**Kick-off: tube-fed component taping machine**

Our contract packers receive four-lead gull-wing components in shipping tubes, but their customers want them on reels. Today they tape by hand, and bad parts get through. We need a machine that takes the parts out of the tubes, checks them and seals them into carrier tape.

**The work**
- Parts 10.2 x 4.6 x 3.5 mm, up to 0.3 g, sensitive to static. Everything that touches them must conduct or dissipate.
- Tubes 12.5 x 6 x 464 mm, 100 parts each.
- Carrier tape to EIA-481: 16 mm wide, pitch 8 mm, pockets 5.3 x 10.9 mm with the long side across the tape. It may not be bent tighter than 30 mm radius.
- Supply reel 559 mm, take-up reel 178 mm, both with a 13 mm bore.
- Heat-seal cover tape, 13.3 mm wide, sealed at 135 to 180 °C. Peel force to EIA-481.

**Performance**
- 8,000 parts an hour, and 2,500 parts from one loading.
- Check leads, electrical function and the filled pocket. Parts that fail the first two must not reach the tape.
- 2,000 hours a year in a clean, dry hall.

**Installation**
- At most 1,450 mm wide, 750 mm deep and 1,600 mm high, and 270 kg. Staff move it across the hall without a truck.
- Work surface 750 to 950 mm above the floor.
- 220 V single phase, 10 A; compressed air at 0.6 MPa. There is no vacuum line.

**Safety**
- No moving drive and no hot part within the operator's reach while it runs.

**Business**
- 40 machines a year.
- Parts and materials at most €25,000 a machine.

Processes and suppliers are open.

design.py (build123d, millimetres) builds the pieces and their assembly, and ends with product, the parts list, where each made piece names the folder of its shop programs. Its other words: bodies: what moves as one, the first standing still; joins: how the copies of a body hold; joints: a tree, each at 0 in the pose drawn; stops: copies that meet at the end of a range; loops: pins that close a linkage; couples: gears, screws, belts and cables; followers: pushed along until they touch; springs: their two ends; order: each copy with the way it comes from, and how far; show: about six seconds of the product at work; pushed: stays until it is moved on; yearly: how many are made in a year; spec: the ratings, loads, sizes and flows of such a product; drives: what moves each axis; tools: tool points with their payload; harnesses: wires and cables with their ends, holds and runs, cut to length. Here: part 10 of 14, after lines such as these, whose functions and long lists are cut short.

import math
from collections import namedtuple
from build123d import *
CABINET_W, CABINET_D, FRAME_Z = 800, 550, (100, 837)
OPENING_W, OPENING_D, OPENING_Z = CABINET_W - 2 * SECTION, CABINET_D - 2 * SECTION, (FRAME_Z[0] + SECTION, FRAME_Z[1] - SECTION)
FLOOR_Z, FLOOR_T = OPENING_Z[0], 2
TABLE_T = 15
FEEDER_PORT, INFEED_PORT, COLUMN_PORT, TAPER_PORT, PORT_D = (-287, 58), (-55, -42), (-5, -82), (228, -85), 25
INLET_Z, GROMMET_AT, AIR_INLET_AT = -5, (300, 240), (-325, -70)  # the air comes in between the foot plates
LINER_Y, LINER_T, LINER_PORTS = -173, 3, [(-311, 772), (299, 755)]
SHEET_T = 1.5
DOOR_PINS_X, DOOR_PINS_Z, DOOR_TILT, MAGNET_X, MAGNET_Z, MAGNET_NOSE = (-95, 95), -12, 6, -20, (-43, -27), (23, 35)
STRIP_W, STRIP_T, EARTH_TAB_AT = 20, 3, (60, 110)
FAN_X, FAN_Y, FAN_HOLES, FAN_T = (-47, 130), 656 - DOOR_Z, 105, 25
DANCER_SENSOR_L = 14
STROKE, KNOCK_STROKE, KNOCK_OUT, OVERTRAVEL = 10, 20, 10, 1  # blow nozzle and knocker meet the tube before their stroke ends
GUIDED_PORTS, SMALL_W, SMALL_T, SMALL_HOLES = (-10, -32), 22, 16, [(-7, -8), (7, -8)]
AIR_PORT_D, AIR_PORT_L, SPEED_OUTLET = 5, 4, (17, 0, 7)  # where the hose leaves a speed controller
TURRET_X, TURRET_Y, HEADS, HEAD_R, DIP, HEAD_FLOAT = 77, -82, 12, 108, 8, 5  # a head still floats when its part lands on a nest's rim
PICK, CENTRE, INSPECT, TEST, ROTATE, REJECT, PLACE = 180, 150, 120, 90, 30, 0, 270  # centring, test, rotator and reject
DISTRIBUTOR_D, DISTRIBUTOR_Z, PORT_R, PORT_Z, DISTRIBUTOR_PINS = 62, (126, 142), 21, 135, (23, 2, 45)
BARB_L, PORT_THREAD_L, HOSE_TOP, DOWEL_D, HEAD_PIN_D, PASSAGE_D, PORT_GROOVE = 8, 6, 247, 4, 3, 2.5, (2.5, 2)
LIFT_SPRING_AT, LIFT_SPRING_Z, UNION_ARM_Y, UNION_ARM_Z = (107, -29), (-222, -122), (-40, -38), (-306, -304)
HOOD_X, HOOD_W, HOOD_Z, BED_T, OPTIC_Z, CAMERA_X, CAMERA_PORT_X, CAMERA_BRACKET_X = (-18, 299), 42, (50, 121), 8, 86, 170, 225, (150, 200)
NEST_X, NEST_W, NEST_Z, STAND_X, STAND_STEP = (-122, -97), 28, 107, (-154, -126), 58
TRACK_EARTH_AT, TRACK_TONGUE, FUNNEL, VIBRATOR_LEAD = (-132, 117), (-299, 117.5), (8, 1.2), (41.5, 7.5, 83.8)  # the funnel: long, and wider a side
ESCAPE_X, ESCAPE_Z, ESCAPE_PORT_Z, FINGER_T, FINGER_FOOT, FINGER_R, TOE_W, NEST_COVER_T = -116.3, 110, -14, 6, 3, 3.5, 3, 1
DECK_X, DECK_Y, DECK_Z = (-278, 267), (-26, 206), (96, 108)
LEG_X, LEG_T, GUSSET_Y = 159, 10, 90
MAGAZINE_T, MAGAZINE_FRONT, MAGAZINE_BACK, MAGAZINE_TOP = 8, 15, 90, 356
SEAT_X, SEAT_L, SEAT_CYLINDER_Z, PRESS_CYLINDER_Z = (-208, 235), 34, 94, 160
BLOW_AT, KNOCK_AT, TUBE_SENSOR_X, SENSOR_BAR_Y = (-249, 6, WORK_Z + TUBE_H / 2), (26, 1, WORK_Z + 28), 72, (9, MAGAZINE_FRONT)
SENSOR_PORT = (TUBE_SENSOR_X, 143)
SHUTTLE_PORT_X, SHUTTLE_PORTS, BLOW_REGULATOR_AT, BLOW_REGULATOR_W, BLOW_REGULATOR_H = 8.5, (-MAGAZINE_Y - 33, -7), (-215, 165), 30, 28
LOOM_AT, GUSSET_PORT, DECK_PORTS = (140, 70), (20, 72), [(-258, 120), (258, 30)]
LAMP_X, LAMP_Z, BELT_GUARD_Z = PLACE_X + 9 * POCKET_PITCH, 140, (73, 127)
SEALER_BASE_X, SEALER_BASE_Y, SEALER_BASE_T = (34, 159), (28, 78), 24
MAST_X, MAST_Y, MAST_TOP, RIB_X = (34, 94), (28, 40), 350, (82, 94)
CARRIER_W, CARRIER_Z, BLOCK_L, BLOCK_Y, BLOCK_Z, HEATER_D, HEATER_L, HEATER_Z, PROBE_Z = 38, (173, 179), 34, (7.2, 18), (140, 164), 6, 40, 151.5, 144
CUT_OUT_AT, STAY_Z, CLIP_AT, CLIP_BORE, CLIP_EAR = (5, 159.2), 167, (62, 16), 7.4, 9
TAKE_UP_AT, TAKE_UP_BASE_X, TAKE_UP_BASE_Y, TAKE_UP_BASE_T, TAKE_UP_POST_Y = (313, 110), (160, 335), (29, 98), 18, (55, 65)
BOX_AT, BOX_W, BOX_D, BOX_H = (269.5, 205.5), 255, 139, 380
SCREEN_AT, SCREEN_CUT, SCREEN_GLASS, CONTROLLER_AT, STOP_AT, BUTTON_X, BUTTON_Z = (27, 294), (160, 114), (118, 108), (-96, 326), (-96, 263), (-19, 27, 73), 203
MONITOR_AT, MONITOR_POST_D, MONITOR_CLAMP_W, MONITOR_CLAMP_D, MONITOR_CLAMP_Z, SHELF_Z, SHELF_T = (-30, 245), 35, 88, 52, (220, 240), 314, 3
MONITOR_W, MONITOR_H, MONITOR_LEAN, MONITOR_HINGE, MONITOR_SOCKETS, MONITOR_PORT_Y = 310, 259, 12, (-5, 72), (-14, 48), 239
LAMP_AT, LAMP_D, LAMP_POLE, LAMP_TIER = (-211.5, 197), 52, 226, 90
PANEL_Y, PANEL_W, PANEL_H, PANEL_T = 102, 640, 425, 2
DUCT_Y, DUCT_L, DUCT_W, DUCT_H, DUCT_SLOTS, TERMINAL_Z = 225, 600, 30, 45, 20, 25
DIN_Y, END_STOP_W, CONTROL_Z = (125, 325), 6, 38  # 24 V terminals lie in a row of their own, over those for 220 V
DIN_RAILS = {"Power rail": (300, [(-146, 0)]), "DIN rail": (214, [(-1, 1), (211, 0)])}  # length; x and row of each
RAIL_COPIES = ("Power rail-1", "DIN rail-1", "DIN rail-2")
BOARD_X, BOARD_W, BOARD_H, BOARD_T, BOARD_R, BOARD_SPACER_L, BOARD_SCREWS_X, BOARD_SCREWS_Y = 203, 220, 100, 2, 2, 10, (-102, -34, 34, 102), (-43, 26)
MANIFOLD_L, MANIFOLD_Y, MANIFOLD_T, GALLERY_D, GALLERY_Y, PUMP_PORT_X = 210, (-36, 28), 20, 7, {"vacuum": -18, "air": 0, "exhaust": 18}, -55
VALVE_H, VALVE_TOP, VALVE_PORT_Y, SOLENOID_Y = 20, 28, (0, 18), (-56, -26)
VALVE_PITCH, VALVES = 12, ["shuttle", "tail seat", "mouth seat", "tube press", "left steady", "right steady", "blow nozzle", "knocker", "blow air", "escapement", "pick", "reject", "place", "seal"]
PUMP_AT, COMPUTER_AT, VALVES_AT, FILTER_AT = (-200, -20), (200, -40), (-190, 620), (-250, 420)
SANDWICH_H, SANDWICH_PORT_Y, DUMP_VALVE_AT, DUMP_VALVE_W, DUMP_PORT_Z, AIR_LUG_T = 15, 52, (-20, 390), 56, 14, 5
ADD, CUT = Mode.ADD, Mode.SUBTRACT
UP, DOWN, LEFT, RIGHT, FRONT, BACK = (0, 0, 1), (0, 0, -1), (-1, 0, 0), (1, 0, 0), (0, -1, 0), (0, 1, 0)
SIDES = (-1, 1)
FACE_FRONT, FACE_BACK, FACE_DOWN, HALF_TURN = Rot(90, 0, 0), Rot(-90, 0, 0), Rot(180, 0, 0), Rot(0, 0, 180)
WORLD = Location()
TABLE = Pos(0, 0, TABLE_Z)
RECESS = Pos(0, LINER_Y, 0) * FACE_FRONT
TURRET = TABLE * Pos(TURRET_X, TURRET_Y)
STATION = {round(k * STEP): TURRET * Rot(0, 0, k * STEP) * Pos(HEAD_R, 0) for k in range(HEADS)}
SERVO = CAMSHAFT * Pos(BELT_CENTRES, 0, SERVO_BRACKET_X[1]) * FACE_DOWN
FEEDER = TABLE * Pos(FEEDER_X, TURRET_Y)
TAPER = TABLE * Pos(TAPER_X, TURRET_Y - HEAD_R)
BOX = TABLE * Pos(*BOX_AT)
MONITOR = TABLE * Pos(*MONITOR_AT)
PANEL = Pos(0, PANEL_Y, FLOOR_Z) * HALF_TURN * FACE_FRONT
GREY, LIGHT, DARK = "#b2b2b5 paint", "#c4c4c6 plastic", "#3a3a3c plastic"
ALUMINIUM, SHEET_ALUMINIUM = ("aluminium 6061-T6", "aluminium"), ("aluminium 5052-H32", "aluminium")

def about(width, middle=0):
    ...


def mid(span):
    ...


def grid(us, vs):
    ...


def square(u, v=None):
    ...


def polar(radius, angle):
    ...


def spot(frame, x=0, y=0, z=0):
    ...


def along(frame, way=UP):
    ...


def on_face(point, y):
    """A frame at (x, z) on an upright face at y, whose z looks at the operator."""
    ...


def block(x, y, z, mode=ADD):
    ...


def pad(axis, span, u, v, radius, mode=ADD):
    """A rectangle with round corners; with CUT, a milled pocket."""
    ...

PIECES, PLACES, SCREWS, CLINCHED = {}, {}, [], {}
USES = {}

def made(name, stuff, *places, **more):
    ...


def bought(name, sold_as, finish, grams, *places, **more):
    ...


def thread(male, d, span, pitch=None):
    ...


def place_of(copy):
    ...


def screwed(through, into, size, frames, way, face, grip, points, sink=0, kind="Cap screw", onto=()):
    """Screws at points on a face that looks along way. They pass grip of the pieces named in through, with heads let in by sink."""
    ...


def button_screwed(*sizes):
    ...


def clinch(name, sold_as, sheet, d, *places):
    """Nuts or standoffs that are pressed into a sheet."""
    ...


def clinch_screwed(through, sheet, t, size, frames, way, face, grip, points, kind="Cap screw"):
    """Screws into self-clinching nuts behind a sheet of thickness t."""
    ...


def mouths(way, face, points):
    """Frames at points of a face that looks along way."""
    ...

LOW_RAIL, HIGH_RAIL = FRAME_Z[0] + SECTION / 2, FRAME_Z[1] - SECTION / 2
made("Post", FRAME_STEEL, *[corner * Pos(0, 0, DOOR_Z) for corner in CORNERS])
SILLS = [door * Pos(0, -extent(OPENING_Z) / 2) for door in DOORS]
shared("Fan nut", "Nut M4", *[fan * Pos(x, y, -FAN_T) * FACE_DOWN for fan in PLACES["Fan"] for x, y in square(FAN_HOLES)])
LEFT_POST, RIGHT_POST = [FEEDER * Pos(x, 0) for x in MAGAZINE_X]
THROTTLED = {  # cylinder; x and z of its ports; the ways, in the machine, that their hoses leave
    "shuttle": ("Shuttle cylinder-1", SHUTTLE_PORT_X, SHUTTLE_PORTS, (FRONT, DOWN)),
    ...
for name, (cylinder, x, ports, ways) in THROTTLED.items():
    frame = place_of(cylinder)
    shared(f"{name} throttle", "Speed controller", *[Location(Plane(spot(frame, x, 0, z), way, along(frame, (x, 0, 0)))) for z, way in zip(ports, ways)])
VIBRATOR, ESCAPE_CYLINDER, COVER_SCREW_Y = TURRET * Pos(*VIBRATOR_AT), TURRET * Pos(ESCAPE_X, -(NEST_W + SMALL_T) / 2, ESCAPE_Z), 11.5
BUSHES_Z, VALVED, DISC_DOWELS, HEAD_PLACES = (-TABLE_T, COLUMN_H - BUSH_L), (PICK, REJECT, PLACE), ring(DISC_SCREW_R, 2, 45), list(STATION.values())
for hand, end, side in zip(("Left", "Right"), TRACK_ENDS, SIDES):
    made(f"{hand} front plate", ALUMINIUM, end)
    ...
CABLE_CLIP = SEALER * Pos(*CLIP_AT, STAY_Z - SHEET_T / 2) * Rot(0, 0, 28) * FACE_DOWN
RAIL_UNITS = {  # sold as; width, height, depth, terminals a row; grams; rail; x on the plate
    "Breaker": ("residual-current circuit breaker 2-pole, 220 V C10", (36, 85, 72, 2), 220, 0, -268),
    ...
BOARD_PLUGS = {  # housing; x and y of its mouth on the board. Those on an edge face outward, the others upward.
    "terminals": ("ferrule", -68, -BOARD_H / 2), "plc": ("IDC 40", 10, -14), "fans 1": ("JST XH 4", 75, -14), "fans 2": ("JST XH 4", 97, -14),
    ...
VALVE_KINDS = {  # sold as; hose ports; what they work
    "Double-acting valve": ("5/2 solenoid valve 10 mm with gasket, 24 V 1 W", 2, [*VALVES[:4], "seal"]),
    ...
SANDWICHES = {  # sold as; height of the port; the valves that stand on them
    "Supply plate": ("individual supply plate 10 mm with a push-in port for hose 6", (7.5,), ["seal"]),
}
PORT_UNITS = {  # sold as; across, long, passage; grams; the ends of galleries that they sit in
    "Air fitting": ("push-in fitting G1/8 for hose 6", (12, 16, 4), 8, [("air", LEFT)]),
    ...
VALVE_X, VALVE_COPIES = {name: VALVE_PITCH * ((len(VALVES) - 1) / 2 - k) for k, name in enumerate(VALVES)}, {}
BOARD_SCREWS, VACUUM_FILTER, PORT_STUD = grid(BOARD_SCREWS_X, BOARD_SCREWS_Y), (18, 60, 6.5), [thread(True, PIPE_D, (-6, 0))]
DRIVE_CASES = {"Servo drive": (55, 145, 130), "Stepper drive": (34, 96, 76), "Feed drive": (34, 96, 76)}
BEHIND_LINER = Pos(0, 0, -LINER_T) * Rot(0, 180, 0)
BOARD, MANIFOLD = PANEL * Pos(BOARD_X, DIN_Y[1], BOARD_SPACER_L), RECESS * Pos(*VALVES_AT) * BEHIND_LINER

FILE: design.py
for rail in range(len(RAIL_COPIES)):
    edges = [edge for _, (width, *_), _, on, *xs in RAIL_UNITS.values() if on == rail for x in xs for edge in about(width + END_STOP_W, x)]
    PLACES["End stop"] += [PANEL * Pos(x, DIN_Y[rail % 2]) for x in (min(edges), max(edges))]
bought("Duct", "slotted wiring duct 30 x 45 x 600", "grey plastic", 110, PANEL * Pos(0, DUCT_Y), material="PVC")
bought("Duct cover", "cover for wiring duct 30, 600 long", "grey plastic", 55, *PLACES["Duct"], material="PVC")
made("Interface board", ("FR4", "green plastic"), BOARD)
clinch("Board spacer", f"STANDOFF M3x{PANEL_T + BOARD_SPACER_L}", "Mounting plate", 3, *[BOARD * Pos(x, y, -BOARD_SPACER_L - PANEL_T) for x, y in BOARD_SCREWS])
for unit, (sold_as, _, grams, rail, *xs) in RAIL_UNITS.items():
    bought(unit, sold_as, LIGHT, grams, *[PANEL * Pos(x, DIN_Y[rail % 2]) for x in xs], material="PA6")
bought("Servo drive", "servo amplifier 220 V 750 W with safe torque off", DARK, 1300, PANEL * Pos(-140, DIN_Y[1] + 12))
bought("Stepper drive", "stepper driver 24 V 4 A", DARK, 260, PANEL * Pos(76, DIN_Y[0]))
bought("Feed drive", "closed-loop stepper driver 24 V 4 A with encoder input and alarm output", DARK, 280, PANEL * Pos(-260, DIN_Y[1]))
bought("Computer", "fanless vision computer 24 V 60 W", "dark grey paint", 1900, Pos(*COMPUTER_AT, FLOOR_Z))
bought("Vacuum pump", "dry piston vacuum pump 220 V 120 W, 30 l/min, -85 kPa, on rubber mounts", "aluminium", 3600, Pos(*PUMP_AT, FLOOR_Z))
made("Manifold", ALUMINIUM, MANIFOLD)
for kind, (sold_as, _, names) in SANDWICHES.items():
    bought(kind, sold_as, "aluminium", 30, *[MANIFOLD * Pos(VALVE_X[name], 0, MANIFOLD_T) for name in names])
UNDER_VALVE = {name: kind for kind, (_, _, names) in SANDWICHES.items() for name in names}
for kind, (sold_as, _, names) in VALVE_KINDS.items():
    bought(kind, sold_as, "aluminium", 40, *[MANIFOLD * Pos(VALVE_X[name], 0, MANIFOLD_T + SANDWICH_H * (name in UNDER_VALVE)) for name in names])
    for name, place in zip(names, PLACES[kind]):
        stack, grip = (f"{kind}, {UNDER_VALVE[name]}", VALVE_H + SANDWICH_H) if name in UNDER_VALVE else (kind, VALVE_H)
        screwed(stack, "Manifold", f"M3x{grip + 5}", place, UP, VALVE_H, grip, grid([0], about(GALLERY_Y["exhaust"])))
    VALVE_COPIES.update({name: f"{kind}-{n}" for n, name in enumerate(names, 1)})
for unit, (sold_as, _, grams, ends) in PORT_UNITS.items():
    bought(unit, sold_as, "nickel", grams, *[MANIFOLD * mouth for gallery, way in ends for mouth in mouths(way, way[0] * MANIFOLD_L / 2, [(GALLERY_Y[gallery], MANIFOLD_T / 2)])], threads=PORT_STUD)

bought("Vacuum filter", "in-line vacuum filter, G1/8 to hose 10", LIGHT, 20, MANIFOLD * on_face((PUMP_PORT_X, MANIFOLD_T / 2), MANIFOLD_Y[0]), threads=PORT_STUD)
bought("Filter set", "air filter, regulator with gauge and mist separator G1/4", "aluminium", 600, RECESS * Pos(*FILTER_AT) * BEHIND_LINER)
bought("Dump valve", "3/2 soft-start and dump valve with lockable shut-off, push-in ports 6, 24 V 2 W", "aluminium", 260, RECESS * Pos(*DUMP_VALVE_AT) * BEHIND_LINER)
bought("Mains inlet", "appliance inlet C14 with leads, 220 V 10 A", DARK, 12, Pos(GROMMET_AT[0], CABINET_D / 2, LOW_RAIL + INLET_Z) * HALF_TURN * FACE_FRONT)
bought("Grommet", "rubber grommet for an 18 mm hole", "black rubber", 1, Pos(*GROMMET_AT, FLOOR_Z), material="rubber NBR")
bought("Cable bush", "push-in cable grommet for a 12 mm hole", "black rubber", 0.4, FEEDER * on_face(SENSOR_PORT, SENSOR_BAR_Y[1]) * FACE_DOWN, material="TPE")
bought("Air inlet", "push-in bulkhead union M16x1.5 for hose 8", "nickel", 30, Pos(*AIR_INLET_AT, FLOOR_Z), threads=[thread(True, 16, (-12, 0), 1.5)])
bought("Bulkhead nut", "lock nut M16x1.5", "nickel", 5, Pos(*AIR_INLET_AT, FLOOR_Z - FLOOR_T) * FACE_DOWN, TURRET * Pos(0, 0, UNION_ARM_Z[0]) * FACE_DOWN, threads=[thread(False, 16, (0, 5), 1.5)])
bought("Earth stud", "weld-on earthing stud with nut", "zinc steel", 4, PANEL * Pos(-300, 262), BOX * Pos(105, 10, STRIP_T), PANEL * Pos(22, 150),
       TABLE * Pos(325, 130, -TABLE_T) * FACE_DOWN, PANEL * Pos(28, 400), Pos(290, 195, FLOOR_Z), *[sill * Pos(EARTH_TAB_AT[0], 0, -36) * FACE_BACK for sill in SILLS])
for floor, side in (("Left floor", 1), ("Right floor", -1)):
    clinch_screwed("Mounting plate", floor, FLOOR_T, "M4x8", [PANEL], BACK, PANEL_T, PANEL_T, [(side * 70, -14), (side * 180, -50), (side * 290, -14)])

screwed("Mains inlet", "Rear sill", "M3x8", PLACES["Mains inlet"], UP, 3, 3, grid(about(40), [0]))
button_screwed("Interface board", "Board spacer", "M3x6", BOARD, UP, BOARD_T, BOARD_T, BOARD_SCREWS)
for rail, (length, _) in DIN_RAILS.items():
    clinch_screwed(rail, "Mounting plate", PANEL_T, "M4x8", PLACES[rail], UP, 1, 1, grid(about(length - 50), [0]), "Button screw")
clinch_screwed("Duct", "Mounting plate", PANEL_T, "M4x8", PLACES["Duct"], UP, 1.5, 1.5, grid(about(480), [0]), "Button screw")
for drive, (_, height, _) in DRIVE_CASES.items():
    clinch_screwed(drive, "Mounting plate", PANEL_T, "M4x8", PLACES[drive], UP, 3, 3, grid([0], about(height + 13)))
clinch_screwed("Computer", "Right floor", FLOOR_T, "M4x8", PLACES["Computer"], UP, 3, 3, square(203, 90))
clinch_screwed("Vacuum pump", "Left floor", FLOOR_T, "M4x8", PLACES["Vacuum pump"], UP, 3, 3, square(150, 106))
screwed("Manifold", "Liner", "M4x20", MANIFOLD, UP, MANIFOLD_T, MANIFOLD_T, square(MANIFOLD_L - 30, GALLERY_Y["exhaust"]), LINER_T)
screwed("Filter set", "Liner", "M4x8", PLACES["Filter set"], UP, AIR_LUG_T, AIR_LUG_T, grid(about(40), [34]))
screwed("Dump valve", "Liner", "M4x8", PLACES["Dump valve"], UP, AIR_LUG_T, AIR_LUG_T, grid(about(40), [26]))


#
# 220 V 7 A: cord, isolator, breaker, then the 24 V supply and the contactor. Behind the contactor: servo drive (servo motor, 4 A), heater relays
#   (two earthed heaters, 0.3 A each, behind fuses of 1 A), fused motor relays (pump 0.8 A, take-up 0.05 A) and vibrator controller (0.1 A, fuse 1 A).
# 24 V 10 A, its 0 V earthed. Behind the fuse terminals: +24VD 5 A (feed and rotator drives; 4 A and 1.5 A a phase) and +24VL 1 A (PLC, origin sensor).
#   Behind the board's fuses: +24VC 5 A (computer, monitor), +24VP 2 A (outputs, fibre amplifier, the servo drive's inputs and brake)
#   and +24VF 2 A (safety relay and contactor coil, touch screen, heat controller, payoff motor, fans, sensors, part test).
# PLC: 23 of its 24 outputs (14 valves, 5 lights, payoff, 3 pulse trains), 6 of the module's 8, and 26 of its 36 inputs. It halts on a drive's alarm
#   (the servo's torque limit trips in a jam), low air or vacuum, blades out of their band (HOT), the end of either tape and a rotator off its origin.
# Earth: from the inlet to the earth bar, and from there one wire each to frame, table, control box, mounting plate and every 220 V unit.
#   Each door hangs on a stud of the frame, the infeed track on one of the mounting plate.
# Screens: part test, thermocouples and bus are screened twisted pairs; encoder, servo, stepper and payoff cables are screened. Each screen's drain wire is
#   earthed at one end only: on the 0 V terminal beside its plug, or on the case of its drive or controller.
# Safety: both channels (DOOR, GUARD) run through the stop button and all three doors. The safety relay holds the contactor, the stepper drives' supply (+24VM)
#   and +24VS: the servo's safe torque off, the dump valve and the outputs to valves and payoff. Its own supply (LIMIT) runs through the heat controller's
#   overheat contact and a cut-out on each block, and feeds the contactor's coil through the third contact (5 and 6).
#   It arms only when START is pressed with the contactor's mirror contact shut; a second press starts the run.
# Air 0.5 MPa: inlet, filter set with regulator and gauge, lockable soft-start and dump valve, manifold, valves, cylinders. The seal valve has its own supply, through the
#   regulator and gauge on the control box; the blow air (0.15 MPa) has its regulator and gauge on the deck. Shuttle, seats, press and seal have meter-out speed controllers
#   on their ports; the blades are set to land at 0.1 m/s. Without air a spring lifts them.
# Vacuum -80 kPa: pump, filter, manifold, rotary union and vacuum valves.

HARNESSES, TIE_BASES = [], {}
PLUG_L = {"pluggable": 10, "ferrule": 5, "screw": 2, "ring": 11, "spade": 12, "USB-A": 24, "HDMI": 30, "IDC": 6, "JST": 3}
CORE_COLOURS = ["brown", "blue", "black", "white", "grey", "pink", "violet", "orange", "red", "yellow"]
RAIL_TIES_Z = HIGH_RAIL - 7
SCREENED, PAIRS = "screened cable", "screened twisted-pair cable"
LIVE, NEUTRAL, EARTH = "1.5 mm2 brown", "1.5 mm2 blue", "1.5 mm2 green-yellow"
bought("Tie base", "self-adhesive cable tie base 19 x 19", "white plastic", 0.8, material="PA6")


def end(copy, by, point, out, row=RIGHT, **more):
    """A socket, lead or fitting, given in its copy's own frame."""
    frame = place_of(copy)
    return {"on": copy, "by": by, "at": spot(frame, *point), "out": along(frame, out), "row": along(frame, BACK if out[0] and row == RIGHT else row), **more}


def barb(copy):
    return end(copy, "fitting", (0, 0, BARB_L), UP)


def terminal(copy, by, side, x=0, z=TERMINAL_Z, pitch=3.5):
    """On the upper (1) or lower (-1) side of a unit on the mounting plate."""
    name = copy.rpartition("-")[0]
    height = RAIL_UNITS[name][1][1] if name in RAIL_UNITS else DRIVE_CASES[name][1]
    return end(copy, by, (x, side * height / 2, z), (0, side, 0), **({"pitch": pitch} if by in ("ferrule", "lead") else {"fitted_in_place": True}))


def board_plug(name, **more):
    by, x, y = BOARD_PLUGS[name]
    edge = int(2 * y / BOARD_H)
    socket = {"board": "Interface board-1", "ref": f"J{list(BOARD_PLUGS).index(name) + 1}", **({"fitted_in_place": True, "keyed": "coding pegs"} if "pluggable" in by else more)}
    return end("Interface board-1", by, (x, y, BOARD_T + (4 if edge else 9)), (0, edge, 0) if edge else UP, socket=socket, **more)


def port_end(copy, length):
    return end(copy, "fitting", (0, 0, length), UP)


def valve_ports(*names):
    """Port A of each valve, or the port that the name ends with."""
    return {f"{name} valve": end(VALVE_COPIES[name.removesuffix(" B")], "fitting", (0, VALVE_PORT_Y[name.endswith(" B")], VALVE_TOP), UP) for name in names}


def throttled_ports(name):
    return {name + port: end(copy, "fitting", SPEED_OUTLET, RIGHT) for port, copy in zip(("", " B"), USES[f"{name} throttle"])}


def guided_ports(name):
    copy, x, ports, _ = THROTTLED[name]
    return {**throttled_ports(name), f"{name} reed": end(copy, "JST ZH 2", (x, 0, mid(ports)), (math.copysign(1, x), 0, 0))}


def small_port(copy, side, stroke=STROKE):
    return end(copy, "fitting", (side * SMALL_W / 2, 0, -stroke - 13), (side, 0, 0))


def fork(frame, point, way):
    return {"at": spot(frame, *point), "along": along(frame, way)}


def tie(host, frame, point, normal, way, bundle):
    """A tie base stuck on a copy's face, and the hold that it gives a bundle of that diameter."""
    base = frame * Location(Plane(point, x_dir=way, z_dir=normal))
    PLACES["Tie base"].append(base)
    copy = f"Tie base-{len(PLACES['Tie base'])}"
    TIE_BASES[copy] = host
    return {"tie": copy, "at": spot(base, z=5 + bundle / 2), "along": along(base, RIGHT)}


def liner_tie(x, z, way, bundle):
    return tie("Liner-1", WORLD, (x, LINER_Y + LINER_T, z), BACK, way, bundle)


def post_tie(side, z, bundle):
    """On the inner face of the left (-1) or right (1) rear post."""
    return tie("Post-3" if side < 0 else "Post-4", WORLD, (side * OPENING_W / 2, 238, z), (-side, 0, 0), UP, bundle)


def make_tie_base():
    with BuildPart() as base:
        pad("Z", (0, 1.5), about(19), about(19), 2)
        block(about(9), about(7), (1.5, 4.5))
        block(about(5), about(7), (1.5, 3.2), CUT)
    return base.part


def hose(d, first, second=None):
    return {"kind": f"PU hose {d}x{ {3: 2, 4: 2.5, 6: 4, 8: 5, 10: 6.5}[d]} white", "d": d, "from": first, "to": second or f"{first} valve"}


def cable(first, second, mm2, d, nets, pin=1, amps=0.1, kind="cable", start=1):
    """Its cores lie on the pins from start on at the first end, and from pin on at the second."""
    cores = [[net, str(k + start), str(k + pin), "green-yellow" if net == "PE" else CORE_COLOURS[k % len(CORE_COLOURS)], amps] for k, net in enumerate(nets.split())]
    return {"kind": f"{len(cores)}x{mm2} grey {kind}", "d": d, "from": first, "to": second, "cores": cores}


def sensed(lead):
    """At the socket each sense core is soldered to its force core's pin, under a lead of the part's diode. The other two pins keep the part level."""
    return {**lead, "cores": [[net, str(k % 2 + 1), *rest] for k, (net, _, *rest) in enumerate(lead["cores"])]}


def chain(net, size, amps, pins):
    stops = pins.split(", ")
    return [[net, a, b, size, amps] for a, b in zip(stops, stops[1:])]


def earthed(pins):
    """Each on a terminal of its own at the earth bar."""
    return [["PE", f"bar.{k}", pin, EARTH, 0] for k, pin in enumerate(pins.split(", "), 1)]


def cut_length(first, points, second):
    """That of a smooth line through the points, from behind one plug or hold to the next."""
    tips = [Vector(s["at"]) + Vector(s.get("out", UP)) * PLUG_L.get(s.get("by", "tie").split()[0], 0) for s in (first, second)]
    line = [tips[0], *map(Vector, points), tips[1]]
    ways = [Vector(s.get("exit", s["out"])) if "out" in s else Vector(s["along"]) * math.copysign(1, (toward - tip).dot(Vector(s["along"])))
            for s, tip, toward in zip((first, second), tips, (line[1], line[-2]))]
    return math.ceil(Edge.make_spline(line, [ways[0], -ways[1]], scale=False).length - 0.01)


def harness(name, stations, runs, cables=(), wires=(), root="plug", after="Door magnet-3", sleeved=()):
    """Stations are ends and holds; a run is two of them, with the points that lead it between. The tree branches away from its root."""
    stations, runs = dict(sorted(stations.items(), key=lambda item: item[0] != root)), sorted(runs, key=lambda run: root not in run)
    HARNESSES.append({
        "name": name, "after": after, "cables": list(cables), "wires": list(wires),
        "ends": {key: s.get("socket", s) for key, s in stations.items() if "out" in s},
        "holds": {key: s for key, s in stations.items() if "out" not in s},
        "runs": [{"via": [first, cut_length(stations[first], points, stations[second]), *map(list, points), second],
                  **({"cover": "white ties"} if all(key == root or "out" not in stations[key] for key in (first, second)) else {}),
                  **({"cover": "grey sleeve"} if second in sleeved else {})} for first, *points, second in runs],
    })


def led(frame, *runs):
    """Runs whose points are given in a module's frame."""
    return [[step if isinstance(step, str) else spot(frame, *step) for step in run] for run in runs]


for number, head in enumerate(HEAD_PLACES, 1):
    harness(f"Head hose {number}", {"hub": barb(USES["Hub barb"][number - 1]), "head": barb(USES["Head barb"][number - 1])},
            led(head, ["hub", ((PORT_R - HEAD_R) / 2, 0, HOSE_TOP), "head"]), [hose(3, "hub", "head")], after="Dome nut-1")

FEEDER_HOSES = {**{name + port: 4 for name in VALVES[:4] for port in ("", " B")}, **{name: 3 for name in VALVES[4:9]}}
GUSSET_LOOM_X, GUIDED_LINES, REED_Z = LEG_X + LEG_T / 2 + GUSSET_PORT[0], {"": GUIDED_PORTS[1], " B": GUIDED_PORTS[0]}, mid(GUIDED_PORTS)
harness("Feeder", {
    **guided_ports("tail seat"), **guided_ports("mouth seat"), **guided_ports("tube press"), **throttled_ports("shuttle"),
    "left steady": small_port("Small cylinder-1", 1), "right steady": small_port("Small cylinder-2", -1), "blow nozzle": small_port("Small cylinder-3", 1),
    "knocker": small_port("Knock cylinder-1", -1, KNOCK_STROKE), "blow air": end("Blow regulator-1", "fitting", (0, 0, 0), DOWN), "tube sensor": end("Tube sensor-1", "JST ZH 3", (0, -7, 0), DOWN),
    "shuttle reed": end("Shuttle cylinder-1", "JST ZH 3", (8.75, 0, -45), RIGHT), **valve_ports(*FEEDER_HOSES), "plug": board_plug("feeder"),
    "post": tie("Left magazine post-1", LEFT_POST, (-MAGAZINE_T, 70, 165), LEFT, BACK, 9.5), "bar": tie("Sensor bar-1", FEEDER, (140, SENSOR_BAR_Y[1], 146), BACK, RIGHT, 6),
    "tail": fork(FEEDER, (-GUSSET_LOOM_X, 75, GUSSET_PORT[1]), BACK), "mouth": fork(FEEDER, (GUSSET_LOOM_X, 75, GUSSET_PORT[1]), BACK),
    "left": tie("Feeder deck-1", FEEDER, (-95, LOOM_AT[0], DECK_Z[0]), DOWN, RIGHT, 12.5), "right": tie("Feeder deck-1", FEEDER, (95, LOOM_AT[0], DECK_Z[0]), DOWN, RIGHT, 15),
    "port": fork(TABLE, (*FEEDER_PORT, 14), DOWN),
    "below": fork(TABLE, (*FEEDER_PORT, -80), DOWN), "valves": fork(WORLD, (-220, -35, 640), FRONT),
}, [
    *[run for port, z in GUIDED_LINES.items() for run in led(
        FEEDER, ["tail seat" + port, (-218, 46, GUSSET_PORT[1]), "tail"], ["mouth seat" + port, "mouth"],
        ["tube press" + port, (-252, -27, PRESS_CYLINDER_Z - z), (-268, -8, PRESS_CYLINDER_Z - z), "post"])],
    *led(FEEDER, ["tail seat reed", (-250, 20, SEAT_CYLINDER_Z + REED_Z), (-222, 50, GUSSET_PORT[1]), "tail"], ["mouth seat reed", (191, 20, SEAT_CYLINDER_Z + REED_Z), "mouth"],
         ["tube press reed", (-249, 25, PRESS_CYLINDER_Z - REED_Z), "post"], ["shuttle", (38, 158, 80), "right"], ["shuttle B", (36, 124, 40), "right"], ["shuttle reed", "right"],
         ["blow nozzle", "post"], ["blow air", (-200, 157, 74), (-LEG_X, LOOM_AT[0] + 6, LOOM_AT[1]), "left"], ["post", (*DECK_PORTS[0], 110), (-248, 126, 76), (-190, *LOOM_AT), "left"],
         ["tail", (-GUSSET_LOOM_X, 115, 70), (-LEG_X, *LOOM_AT), "left"], ["left steady", (-140, 105, 64), "left"], ["left", (0, LOOM_AT[0], 58), "right"],
         ["right steady", (141, 110, 68), (LEG_X, 136, 66), "port"], ["knocker", (58, 12, 174), (95, 23, 150), "bar"], ["tube sensor", (86, 29, 143), "bar"],
         ["bar", (200, 29, 134), (241, 30, 127), (*DECK_PORTS[1], 104), (240, 38, 78), (200, 48, 72), "mouth"], ["mouth", (GUSSET_LOOM_X, 105, 70), "port"], ["right", (LEG_X, *LOOM_AT), "port"]),
    ["port", "below"], ["below", (-265, 35, 680), "valves"], ["below", (-286, 115, 620), "plug"], *[["valves", f"{name} valve"] for name in FEEDER_HOSES],
], [
    *[hose(d, name) for name, d in FEEDER_HOSES.items()],
    cable("tube sensor", "plug", 0.14, 3, "+24VF 0V TUBE"), cable("shuttle reed", "plug", 0.14, 3, "+24VF BACK FORWARD", 4), cable("tail seat reed", "plug", 0.14, 3, "+24VF TAIL", 7),
    cable("mouth seat reed", "plug", 0.14, 3, "+24VF MOUTH", 9), cable("tube press reed", "plug", 0.14, 3, "+24VF PRESSED", 11),
])

harness("Blow air", {"regulator": end("Blow regulator-1", "fitting", (0, -BLOW_REGULATOR_W / 2, BLOW_REGULATOR_H / 2), FRONT), "nozzle": barb(*USES["Blow barb"]),
                     "post": tie("Left magazine post-1", LEFT_POST, (-MAGAZINE_T, 66, 142), LEFT, BACK, 3)},
        led(FEEDER, ["regulator", "post"], ["post", (-250, 20, 157), "nozzle"]), [hose(3, "regulator", "nozzle")], root="regulator")

TURRET_HOSES = VALVES[9:13]
harness("Stations", {
    "pick": barb("Port barb-1"), "reject": barb("Port barb-2"), "place": barb("Port barb-3"), "escapement": end("Escapement cylinder-1", "fitting", (-SMALL_W / 2, 0, ESCAPE_PORT_Z), LEFT), **valve_ports(*TURRET_HOSES),
    "fibre": end("Fibre head-1", "lead", (0, 0, 9), UP), "vibrator": end("Vibrator-1", "lead", VIBRATOR_LEAD, DOWN), "rotator": end("Rotator motor-1", "JST XH 4", (0, 21, -35), BACK),
    "test": end("Test socket-1", "solder", (0, -6, -15), FRONT, pitch=1.2), "plug": board_plug("test"), "amplifier": terminal("Fibre amplifier-1", "fitting", 1),
    "tape fibre": end("Fibre head-2", "lead", (0, 0, 9), UP), "tape amplifier": terminal("Fibre amplifier-1", "fitting", 1, z=15),
    "controller": terminal("Vibrator controller-1", "pluggable 5.08 3", 1), "driver": terminal("Stepper drive-1", "pluggable 3.81 4", 1, 4, 69),
    "track": end("Bonding stud-1", "ring M3", (0, 0, 2), FRONT, UP), "earth": end("Earth stud-5", "ring M5", (0, 0, 3), BACK, UP),
    "back": tie("Station post-2", STATION[TEST], (-12, 0, 55), LEFT, BACK, 8), "column": tie("Nest stand-1", TURRET, (NEST_X[1], 0, 22), RIGHT, DOWN, 10),
    "origin": end("Slot sensor-2", "lead", (-10, -12.5, -4), FRONT), "input": terminal("PLC-1", "ferrule", 1, -80, 52),
    "infeed": fork(TABLE, (*INFEED_PORT, 8), DOWN), "grip": tie("Vibrator-1", VIBRATOR, (34, 10, 62), RIGHT, (0, 1, -4), 5.1),
    "below": fork(TABLE, (*INFEED_PORT, -110), DOWN), "valves": fork(WORLD, (-130, -60, 635), FRONT), "panel": fork(WORLD, (-75, 135, 620), DOWN),
}, [
    *led(TURRET, ["pick", (-76, 0, 108), "column"], ["place", (-12, -64, 112), (-62, -34, 72), "column"], ["reject", (62, 16, 112), (42, 66, 68), "back"],
         ["test", (38, 100, 86), "back"], ["rotator", (56, 94, 57), "back"], ["back", (-38, 66, 62), (-74, 22, 62), "column"], ["escapement", (-144, -8, 88), (-135, 24, 62), "infeed"],
         ["fibre", (-124, 53, 102), (-135, 50, 55), "infeed"], ["vibrator", "grip"], ["grip", (-148, 29.5, 43), (-136, 37, 26), "infeed"], ["column", (-88, 4, -38), "below"], ["infeed", "below"],
         ["tape fibre", (-21, -81, 66), (-48, -44, 62), (-82, -12, 56), "column"], ["track", (-128, 32, 75), "infeed"], ["origin", (90, 104, 98), (52, 102, 64), "back"]),
    ["below", (-92, -20, 665), "valves"], *[["valves", f"{name} valve"] for name in TURRET_HOSES], ["below", (-60, 0, 695), (-70, 95, 675), "panel"],
    ["panel", "plug"], ["panel", "amplifier"], ["panel", "tape amplifier"], ["panel", "controller"], ["panel", (-82, 176, 520), "driver"], ["panel", "earth"],
    ["panel", (-88, 185, 520), (-112, 178, 400), "input"],
], [
    *[hose(3, name) for name in TURRET_HOSES], *[{"kind": "grey plastic fibre pair", "d": 2.2, "from": f"{of}fibre", "to": f"{of}amplifier"} for of in ("", "tape ")],
    sensed(cable("test", "plug", 0.14, 4.2, "FORCE+ FORCE- FORCE+>SENSE+ FORCE->SENSE-", kind=PAIRS)), cable("origin", "input", 0.14, 3, "+24VL 0V ORIGIN"),
    cable("vibrator", "controller", 0.5, 5.1, "VIBRATE N1 PE"), cable("rotator", "driver", 0.25, 4.8, "RA+ RA- RB+ RB-", amps=1.5, kind=SCREENED),
], chain("PE", EARTH, 0, "track.1, earth.1"))

harness("Taping unit", {
    **guided_ports("seal"), **valve_ports("seal", "seal B"),
    **{f"heater {n}": end(f"Heater-{n}", "lead", (0, 0, HEATER_L), UP) for n in (1, 2)}, **{f"probe {n}": end(f"Thermocouple-{n}", "lead", (0, 0, 8), UP, pitch=1.1) for n in (1, 2)},
    "camera": end("Pocket camera-1", "JST ZH 4", (0, 0, 13), UP), "lamp": end("Pocket lamp-1", "JST ZH 2", (*polar(14, 45), 7), (*polar(1, 45), 0), UP),
    "feed": end("Feed motor-1", "JST VH 4", (0, -28, -80), FRONT), "take-up": end("Take-up motor-1", "lead", (-24, 0, -32), LEFT),
    "encoder": end("Feed motor-1", "JST XH 6", (0, -28, -94), FRONT), "feedback": terminal("Feed drive-1", "pluggable 3.81 6", 1, 4, 25),
    **{f"cut-out {n}": end(f"Cut-out-{n}", "lead", (side * 3.9, 0, 4), (side, 0, 0), pitch=1.1) for n, side in enumerate(SIDES, 1)},
    "cover": end("Cover sensor-1", "lead", (0, 0, 6), UP), "sealer": board_plug("sealer"), "base": tie("Take-up base-1", TAPER, (210, 86, TAKE_UP_BASE_T), UP, LEFT, 5.1),
    "plug": board_plug("taper"), "driver": terminal("Feed drive-1", "pluggable 5.08 4", 1, 4, 50), "relays": terminal("Motor relays-1", "ferrule", 1, -10, pitch=5),
    **{f"fuse {n}": terminal("Heater terminals-1", "ferrule", 1, x) for n, x in enumerate(about(12), 1)},
    "inputs": end("Heat controller-1", "screw", (0, -12, -75), DOWN, pitch=7), "computer": end("Computer-1", "USB-A", (95, -50, 25), RIGHT),
    "sensor": tie("Sealer mast-1", TAPER, (38, MAST_Y[1], 280), BACK, DOWN, 3), "mast": fork(TAPER, (103, 60, 190), (0, 2, -1)),
    "hot": {"by": "Cable clip-1", "at": spot(CABLE_CLIP, z=CLIP_BORE / 2 + 1.5), "along": along(CABLE_CLIP, RIGHT)},
    "rib": tie("Sealer rib-1", TAPER, (mid(RIB_X) - 2, SEALER_BASE_Y[1], 75), BACK, DOWN, 12),
    "port": fork(TABLE, (*TAPER_PORT, 8), DOWN), "below": fork(TABLE, (*TAPER_PORT, -50), DOWN), "liner": liner_tie(110, 750, LEFT, 9),
    "left": fork(WORLD, (-95, -95, 740), BACK), "right": fork(WORLD, (250, 60, 730), BACK), "panel": fork(WORLD, (135, 135, 578), LEFT),
}, [
    *led(TAPER, ["seal", (94, 18, 245), (102, 30, 210), "mast"], ["seal B", (98, 14, 214), "mast"], ["seal reed", (101, 14, 262), (107, 28, 214), "mast"]),
    *led(TAPER, ["mast", (92, 90, 150), "rib"], ["cover", (33, 68, 326), "sensor"], ["sensor", (44, 60, 230), (66, 92, 160), "rib"], ["camera", (LAMP_X, 22, 288), (35, 58, 280), (72, 84, 215), "rib"], ["hot", (138, 48, 160), (100, 86, 136), "rib"], ["rib", "port"],
         *[[f"{lead} {n}", "hot"] for lead in ("heater", "probe", "cut-out") for n in (1, 2)], ["encoder", (104, 150, 34), "port"],
         ["lamp", (26, 26, 130), (26, 55, 65), (62, 88, 42), "port"], ["feed", (112, 138, 44), "port"], ["take-up", (255, 92, 68), "base"], ["base", (160, 96, 34), (108, 104, 40), "port"]),
    ["port", "below"], ["below", (210, -138, 762), (165, -157, 751), "liner"], ["liner", (20, -156, 749), (-55, -140, 745), "left"], ["left", (-105, 60, 710), (-121, 118, 610), "plug"],
    *[["left", (-92, -45, 690), f"seal{port} valve"] for port in ("", " B")], ["below", (300, -90, 560), (355, -90, 230), "computer"], ["below", (238, -30, 740), "right"],
    ["left", (-128, 70, 720), (-140, 185, 600), (-150, 185, 485), "sealer"], ["right", (260, 120, 650), "feedback"],
    ["right", (256, 145, 650), "driver"], ["right", (235, 130, 660), (200, 135, 590), "panel"], ["panel", "fuse 1"], ["panel", "fuse 2"], ["panel", (40, 132, 572), "relays"],
    ["right", (245, 170, 780), *led(BOX, [(-28, -15, 10), (-80, 15, 170), (-96, 35, 290)])[0], "inputs"],
], [
    hose(4, "seal"), hose(4, "seal B"), cable("seal reed", "plug", 0.14, 3, "+24VF LIFTED"), cable("lamp", "plug", 0.14, 3, "POCKET 0V", 3),
    {"kind": "grey USB cable", "d": 3, "from": "camera", "to": "computer", "amps": 0.2}, cable("feed", "driver", 0.5, 6, "FA+ FA- FB+ FB-", amps=4, kind=SCREENED),
    cable("encoder", "feedback", 0.14, 5, "+5VE 0VE EA+ EA- EB+ EB-", kind="screened cable"), cable("cover", "sealer", 0.14, 3, "+24VF 0V COVER", 5),
    cable("take-up", "relays", 0.5, 5.1, "WIND N1 PE"), *[cable(f"heater {n}", f"fuse {n}", 0.25, 3.7, f"HEAT{n} N1 PE", amps=0.3, kind="PTFE flex cable") for n in (1, 2)],
    *[cable(f"probe {n}", "inputs", 0.08, 2, f"K{n}+ K{n}-", 2 * n - 1, 0, f"type K PTFE flex {PAIRS}") for n in (1, 2)],
], [
    [f"LIMIT{n + k}", f"cut-out {n}.{k + 1}", f"sealer.{2 * n - 1 + k}", "0.25 mm2 PTFE white", 0.3] for n in (1, 2) for k in (0, 1)
], sleeved=["sealer"])

harness("Control box", {
    "screen": end("Touch screen-1", "pluggable 3.81 4", (-20, -30, -34), DOWN), "controller": end("Heat controller-1", "screw", (0, 12, -75), DOWN, pitch=7),
    "commons": end("Heat controller-1", "screw", (14, 0, -75), DOWN, pitch=7),
    "stop": end("Stop switch-1", "screw", (0, 0, -45), DOWN, pitch=4), "start": end("Push button-1", "screw", (0, 0, -32), DOWN), "halt": end("Push button-2", "screw", (0, 0, -32), DOWN),
    "mode": end("Selector-1", "screw", (0, 0, -32), DOWN), "plug": board_plug("heat"), "second": board_plug("screen"),
    "board": fork(BOARD, (-15, 85, 62), FRONT),
    "upper": fork(BOX, (-30, 25, 200), DOWN), "wall": tie("Box shell-1", BOX, (0, SHEET_T - BOX_D / 2, 90), BACK, DOWN, 10),
    "right": tie("Table-1", TABLE, (170, 150, -TABLE_T), DOWN, LEFT, 10), "left": tie("Table-1", TABLE, (-70, 150, -TABLE_T), DOWN, LEFT, 10),
}, [
    *led(BOX, ["screen", "upper"], ["controller", (-90, 42, 312), "upper"], ["commons", (-76, 40, 300), "upper"], ["stop", "upper"], ["upper", "wall"], ["wall", (0, -18, 5), (-25, -30, -45), "right"],
         *[[name, (x, -14, 180), "wall"] for name, x in zip(("start", "halt", "mode"), BUTTON_X)]), ["right", "left"],
    ["left", (-170, 160, 745), "board"], ["board", "plug"], ["board", "second"],
], [
    cable("screen", "second", 0.14, 4.2, "+24VF 0V BUS+ BUS-", amps=0.3, kind=PAIRS), cable("stop", "second", 0.14, 3.9, "+24VF DOOR1 +24VF GUARD1", 5),
    cable("controller", "plug", 0.14, 4.6, "+24VF 0V FIRE1 FIRE2 HOT LIMIT1", amps=0.5),
    cable("start", "plug", 0.14, 3, "+24VF START", 7), cable("halt", "plug", 0.14, 3, "+24VF HALT", 9), cable("mode", "plug", 0.14, 3, "+24VF MODE", 11),
], [["+24VF", f"{source}.1", f"commons.{n}", "0.25 mm2 red", 0.3] for n, source in enumerate(("controller", "stop"), 1)])  # the two alarm contacts give HOT and LIMIT1

harness("Vision", {
    "monitor": end("Monitor-1", "pluggable 3.81 2", (-15, *MONITOR_SOCKETS), BACK), "picture": end("Monitor-1", "HDMI", (12, *MONITOR_SOCKETS), BACK),
    "camera": end("Lead camera-1", "JST ZH 4", (0, 0, 21), UP, after="Lead camera-1"),
    "light": end("Lead light-1", "JST ZH 2", (16, 0, 4), RIGHT, after="Lead camera-1"), "plug": board_plug("vision"),
    "video": end("Computer-1", "HDMI", (95, 45, 25), RIGHT), "port": end("Computer-1", "USB-A", (95, 15, 25), RIGHT), "power": end("Computer-1", "pluggable 3.81 4", (95, -15, 25), RIGHT),
    "neck": tie("Monitor stand-1", MONITOR, (0, MONITOR_HINGE[0] + 18, SHELF_Z + 27), (0, 9, 2), (0, 2, -9), 9), "bed": fork(STATION[INSPECT], (CAMERA_PORT_X, 0, 30), DOWN),
    "middle": tie("Table-1", TABLE, (40, 120, -TABLE_T), DOWN, RIGHT, 10),
    "rear": fork(WORLD, (-50, 195, 745), DOWN), "right": tie("Table-1", TABLE, (250, 120, -TABLE_T), DOWN, RIGHT, 10),
    "side": tie("Mounting plate-1", PANEL, (-PANEL_W / 2, 250, -17), LEFT, FRONT, 10),
}, [
    *led(MONITOR, ["monitor", (-12, 32, 402), "neck"], ["picture", (10, 50, 400), "neck"], ["neck", (0, 26, 296), (0, 0, 235), (0, -6, 0), (0, -6, -62), "rear"]),
    *led(STATION[INSPECT], ["camera", (CAMERA_PORT_X - 3, 0, 66), "bed"], ["light", (190, 0, 109), (CAMERA_PORT_X + 3, 0, 80), "bed"], ["bed", (CAMERA_PORT_X, 0, -25), "rear"]),
    ["rear", (-112, 180, 550), "plug"], ["rear", (-50, 160, 700), (-40, 125, 770), "middle"], ["middle", "right"], ["right", (328, 95, 740), "side"],
    *[["side", (362, y, 230), name] for name, y in (("video", 15), ("port", -10), ("power", -35))],
], [
    cable("monitor", "plug", 0.5, 4.8, "+24VC 0V", amps=0.9), cable("light", "plug", 0.14, 3, "LEADS 0V", 3), cable("power", "plug", 0.5, 4.8, "+24VC 0V", 5, 2.5),
    cable("power", "plug", 0.14, 3.5, "BUS+ BUS-", 7, kind=PAIRS, start=3),
    {"kind": "grey slim HDMI cable", "d": 4, "from": "picture", "to": "video"}, {"kind": "grey USB cable", "d": 3, "from": "camera", "to": "port", "amps": 0.6},
])

harness("Drive sensors", {
    "encoder": end("Encoder-1", "lead", (0, -19, 22), FRONT), "home": end("Slot sensor-1", "lead", (-10, -12.5, -4), FRONT),
    "dancer": end("Dancer sensor-1", "lead", (0, 0, -DANCER_SENSOR_L), DOWN), "payoff": end("Payoff motor-1", "solder", (0, 0, -105), DOWN), "plug": board_plug("drive"),
    "right": liner_tie(170, 560, LEFT, 8), "left": liner_tie(-60, 545, LEFT, 8),
    "plate": tie("Mounting plate-1", PANEL, (158, 385, -PANEL_T), DOWN, BACK, 9),
}, [
    ["encoder", (222, -60, 590), (215, -135, 562), "right"], ["home", (165, -75, 633), (152, -132, 626), (166, -159, 604), (208, -157, 576), "right"], ["dancer", (250, -130, 660), (225, -155, 575), "right"],
    ["right", "left"], ["left", (-140, -100, 520), (-154, 40, 490), "plate"], ["payoff", (-100, 62, 470), "plate"], ["plate", (-158, 84, 590), (-158, 106, 618), (-158, 128, 590), "plug"],
], [
    cable("encoder", "plug", 0.14, 4.8, "+24VF 0V COUNT-A COUNT-B COUNT-Z", kind=SCREENED), cable("home", "plug", 0.14, 3, "+24VF 0V HOME", 6),
    cable("dancer", "plug", 0.14, 3, "+24VF 0V DANCER", 9), cable("payoff", "plug", 0.25, 4.2, "PAYOFF 0V", 12, 0.3, SCREENED),
])

harness("Valves", {
    **{name: end(VALVE_COPIES[name], "JST XH 2", (0, SOLENOID_Y[0], 11), FRONT, keyed="numbered sleeves") for name in VALVES}, "plug": board_plug("valves"),
    "row": fork(MANIFOLD, (15, -115, 60), UP), "plate": tie("Mounting plate-1", PANEL, (215, 385, -PANEL_T), DOWN, BACK, 7),
}, [*[[name, "row"] for name in VALVES], ["row", (-213, 45, 482), "plate"], ["plate", (-215, 86, 585), (-215, 106, 610), (-215, 126, 585), "plug"]], [], [
    *[[f"VALVE{k}", f"{name}.1", f"plug.{k + 1}", "0.25 mm2 red", 0.05] for k, name in enumerate(VALVES, 1)],
    *chain("0V", "0.25 mm2 black", 0.6, ", ".join(["plug.1", *[f"{name}.2" for name in VALVES]])),
])

harness("Air switches", {
    **{name: end(f"{name} switch-1", "lead", (0, 0, PORT_UNITS[f"{name} switch"][1][1]), UP) for name in ("Pressure", "Vacuum")}, "plug": board_plug("air"), "pair": fork(MANIFOLD, (165, -9, 60), UP),
    "plate": tie("Mounting plate-1", PANEL, (PANEL_W / 2, 410, -17), RIGHT, UP, 6),
}, [["Pressure", "pair"], ["Vacuum", "pair"], ["pair", "plate"], ["plate", (-320, 128, 575), (-275, 135, 585), "plug"]],
    [cable("Pressure", "plug", 0.14, 3, "+24VF AIR"), cable("Vacuum", "plug", 0.14, 3, "+24VF VACUUM", 3)])

harness("Dump valve", {"coil": end("Dump valve-1", "lead", (0, -45, 27), UP), "plug": board_plug("dump"),
                       "low": tie("Mounting plate-1", PANEL, (120, 230, -PANEL_T), DOWN, RIGHT, 3), "side": tie("Mounting plate-1", PANEL, (PANEL_W / 2, 265, -17), RIGHT, UP, 3)},
        [["coil", (-40, 20, 360), "low"], ["low", (-280, 55, 400), (-322, 48, 412), "side"], ["side", (-322, 150, 416), (-275, 182, 440), "plug"]], [cable("coil", "plug", 0.14, 3, "+24VS 0V")])

harness("Signal lamp", {"lamp": end("Signal lamp-1", "lead", (0, 0, LAMP_POLE - 5), DOWN), "plug": board_plug("lamp")},
        [["lamp", (*LAMP_AT, 950), (*LAMP_AT, 850), (*LAMP_AT, 760), (-244, 172, 540), "plug"]],
        [cable("lamp", "plug", 0.14, 3.9, "0V RED AMBER GREEN")])

for door, side in ((1, 1), (2, -1)):  # the fans are unplugged once their door stands ajar
    fans = {f"fan {k}": end(f"Fan-{2 * door - 2 + k}", "JST XH 2", (0, -60, -12), FRONT) for k in (1, 2)}
    harness(f"Fans {door}", {**fans, "plug": board_plug(f"fans {door}"),
            "side": tie("Mounting plate-1", PANEL, (-side * PANEL_W / 2, 310, -17), (-side, 0, 0), FRONT, 6)},
            [*[[fan, (side * 365, side * (x + math.copysign(25, x)), 530), (side * 335, mid((side * x, 85)) + side * math.copysign(25, x), 535), "side"] for fan, x in zip(fans, FAN_X)],
             ["side", (side * 335, 140, 410), *([(240, 160, 400), (0, 160, 398), (-130, 185, 410), (-250, 185, 448)] if side > 0 else [(-310, 158, 425)]), "plug"]],
            [cable("fan 1", "plug", 0.14, 3, "+24VF 0V", amps=0.13), cable("fan 2", "plug", 0.14, 3, "+24VF 0V", 3, 0.13)])

harness("Door contacts", {
    **{f"door {n}": end(f"Door magnet-{n}", "lead", (0, 10, MAGNET_Z[0]), DOWN) for n in (1, 2, 3)}, "plug": board_plug("doors"),
    "right rail": tie("Top rail-2", WORLD, (OPENING_W / 2, 110, RAIL_TIES_Z), LEFT, BACK, 3.5), "left rail": tie("Top rail-1", WORLD, (-OPENING_W / 2, 130, RAIL_TIES_Z), RIGHT, BACK, 3.5),
    **{name: tie("Cross rail-1", WORLD, (x, OPENING_D / 2, RAIL_TIES_Z), FRONT, LEFT, bundle) for name, x, bundle in (("right", 270, 3.5), ("middle", 90, 3.5), ("rear", -100, 6), ("left", -250, 6))},
    "head": post_tie(-1, 700, 7), "post": post_tie(-1, 580, 7),
}, [
    ["door 1", (332, 8, 785), "right rail"], ["right rail", (334, 202, RAIL_TIES_Z), "right"], ["right", "middle"], ["middle", "rear"], ["door 3", (0, 211, 787), "rear"], ["rear", "left"],
    ["left", (-322, 216, 775), "head"], ["door 2", (-332, 45, 785), "left rail"], ["left rail", (-340, 200, 775), "head"], ["head", "post"], ["post", (-322, 205, 500), "plug"],
], [cable(f"door {n}", "plug", 0.14, 3.5, f"DOOR{n} DOOR{n + 1} GUARD{n} GUARD{n + 1}", 4 * n - 3) for n in (1, 2, 3)])

for name, z, by, mm2, d, nets, amps in (("Servo power", -100, "pluggable 5.08 6", 0.75, 7, "U V W PE BRAKE+ BRAKE-", 4), ("Servo encoder", -138, "JST XH 4", 0.14, 4.5, "+5V GND DATA+ DATA-", 0.1)):
    harness(name, {"motor": end("Servo motor-1", "lead", (52, 0, z), RIGHT), "drive": terminal("Servo drive-1", by, 1, (z + 115) * 0.7, 118)},
            [["motor", spot(SERVO, 88, 16, z), "drive"]], [cable("motor", "drive", mm2, d, nets, amps=amps, kind="screened cable")])

harness("Pump", {"pump": end("Vacuum pump-1", "lead", (-20, 0, 124), UP), "relays": terminal("Motor relays-1", "pluggable 5.08 3", 1, 10),
        "plate": tie("Mounting plate-1", PANEL, (60, 370, -PANEL_T), DOWN, BACK, 5.5)},
        [["pump", "plate"], ["plate", (-45, 108, 588), "relays"]], [cable("pump", "relays", 0.5, 5.1, "PUMP N1 PE", amps=0.8)])

harness("Seal air", {
    "filtered": end("Dump valve-1", "fitting", (-DUMP_VALVE_W / 2, -8, DUMP_PORT_Z), LEFT), "valve": end("Supply plate-1", "fitting", (0, SANDWICH_PORT_Y, SANDWICH_H / 2), BACK),
    "in": end("Regulator-1", "fitting", (-10, -10, -50), DOWN), "out": end("Regulator-1", "fitting", (10, -10, -50), DOWN),
    "middle": liner_tie(95, 390, RIGHT, 6), "top": liner_tie(5, 650, (1, 0, -1), 6), "drop": liner_tie(82, 465, (2, 0, -3), 6), "right": liner_tie(220, 395, RIGHT, 12),
    "low": liner_tie(315, 505, UP, 12), "high": liner_tie(315, 655, UP, 12), "table": tie("Table-1", TABLE, (305, 0, -TABLE_T), DOWN, BACK, 12), "box": fork(BOX, (22, -12, 110), UP),
}, [["filtered", "middle"], ["middle", "right"], ["valve", (-70, -148, 705), "top"], ["top", (55, -148, 550), "drop"], ["drop", "right"],
    ["right", (287, -158, 428), "low"], ["low", "high"], ["high", (311, -112, 777), "table"], ["table", (296, 125, 782), (292, 188, 825), "box"],
    *led(BOX, ["box", (45, -10, 235), "in"], ["box", (45, 10, 235), "out"])], [hose(6, "filtered", "in"), hose(6, "out", "valve")], root="in")

for name, d, first, points, second in (
    ("Air inlet", 8, end("Air inlet-1", "fitting", (0, 0, 20), UP), [(-352, -135, 385)], end("Filter set-1", "fitting", (63, 0, 25), RIGHT)),
    ("Filtered air", 6, end("Filter set-1", "fitting", (-63, 0, 20), LEFT), [], end("Dump valve-1", "fitting", (DUMP_VALVE_W / 2, 0, DUMP_PORT_Z), RIGHT)),
    ("Manifold air", 6, end("Dump valve-1", "fitting", (-DUMP_VALVE_W / 2, 8, DUMP_PORT_Z), LEFT), [(44, -148, 440), (28, -138, 535), (-15, -152, 603)], port_end("Air fitting-1", PORT_UNITS["Air fitting"][1][1])),
    ("Gauge line", 4, end("Regulator-1", "fitting", (0, 10, -50), DOWN), [spot(BOX, 56, 0, 296)], end("Gauge-1", "fitting", (0, 0, -34), DOWN)),
    ("Pump line", 10, end("Vacuum pump-1", "fitting", (55, -52, 138), FRONT), [(-143, -122, 318)], port_end("Vacuum filter-1", VACUUM_FILTER[1])),
    ("Turret vacuum", 10, port_end("Vacuum fitting-1", PORT_UNITS["Vacuum fitting"][1][1]), [(-22, -140, 552), (-18, -125, 470), (35, -100, 425)], end("Union body-1", "fitting", (0, 0, -48), DOWN)),
):
    harness(name, {"from": first, "to": second}, [["from", *points, "to"]], [hose(d, "from", "to")])

harness("Mains", {
    "inlet": end("Mains inlet-1", "lead", (0, 0, -18), DOWN, pitch=7), "breaker": terminal("Breaker-1", "ferrule", 1, 0, 42),
    "in": end("Isolator block-1", "ferrule", (0, -26, -42), FRONT, pitch=12), "out": end("Isolator block-1", "ferrule", (0, -26, -20), FRONT, pitch=12),
    "plate": end("Earth stud-1", "ring M5", (0, 0, 3), BACK, UP), "box stud": end("Earth stud-2", "ring M5", (0, 0, 3), LEFT, UP),
    "table": end("Earth stud-4", "ring M5", (0, 0, 3), FRONT, UP), "frame": end("Earth stud-6", "ring M5", (0, 0, 3), LEFT, UP), "box": fork(TABLE, (BOX_AT[0] + 40, BOX_AT[1] - 10, -25), UP),
    "bar": terminal("Earth bar-1", "ferrule", -1), "floor": tie("Right floor-1", WORLD, (190, 195, FLOOR_Z), UP, LEFT, 8), "sill": fork(WORLD, (318, 236, 218), (1, 0, 2)),
    "foot": post_tie(1, 270, 8), "low": post_tie(1, 415, 9), "post": post_tie(1, 560, 9), "head": post_tie(1, 695, 8),
}, [
    ["inlet", (*GROMMET_AT, FLOOR_Z - 8), (*GROMMET_AT, FLOOR_Z + 20), "sill"], ["sill", "foot"], ["foot", "low"], ["breaker", (280, 165, 348), "low"], ["low", "post"],
    ["frame", "floor"], ["floor", (270, 222, 178), "sill"], ["bar", (60, 150, 185), "floor"], ["plate", (315, 160, 470), (338, 225, 462), "low"], ["post", "head"], ["head", "box"],
    ["box", "in"], ["box", "out"], ["box", (315, 182, 795), (325, 165, 820), "table"], ["box", spot(BOX, 55, 0, 18), "box stud"],
], [], [
    ["L", "inlet.1", "in.1", LIVE, 7], ["N", "inlet.2", "in.2", NEUTRAL, 7], *earthed("inlet.3, frame.1, table.1, box stud.1, plate.1"),
    ["L-ISOLATED", "out.1", "breaker.1", LIVE, 7], ["N-ISOLATED", "out.2", "breaker.2", NEUTRAL, 7],
], root="in", sleeved=["floor"])

for door, sill in enumerate(SILLS, 1):  # pulled off its tab once the door stands ajar
    harness(f"Door earth {door}", {"stud": end(f"Earth stud-{6 + door}", "ring M5", (0, 0, 3), RIGHT, UP), "tab": end(f"Earth tab-{door}", "spade 6.3", (0, 0, 5), RIGHT)},
            led(sill, ["stud", (EARTH_TAB_AT[0] + 68, EARTH_TAB_AT[1] / 2, -30), "tab"]), [], chain("PE", EARTH, 0, "stud.1, tab.1"))

harness("Breaker links", {**{name: terminal(f"{name}-1", "ferrule", -1) for name in ("Breaker", "Contactor", "Power supply")}},
        led(PANEL, ["Breaker", (-244, 45, TERMINAL_Z), "Contactor"], ["Contactor", (-190, 35, TERMINAL_Z), "Power supply"]), [],
        [*chain("L0", LIVE, 7, "Breaker.1, Contactor.1, Power supply.1"), *chain("N0", NEUTRAL, 7, "Breaker.2, Contactor.2, Power supply.2")])
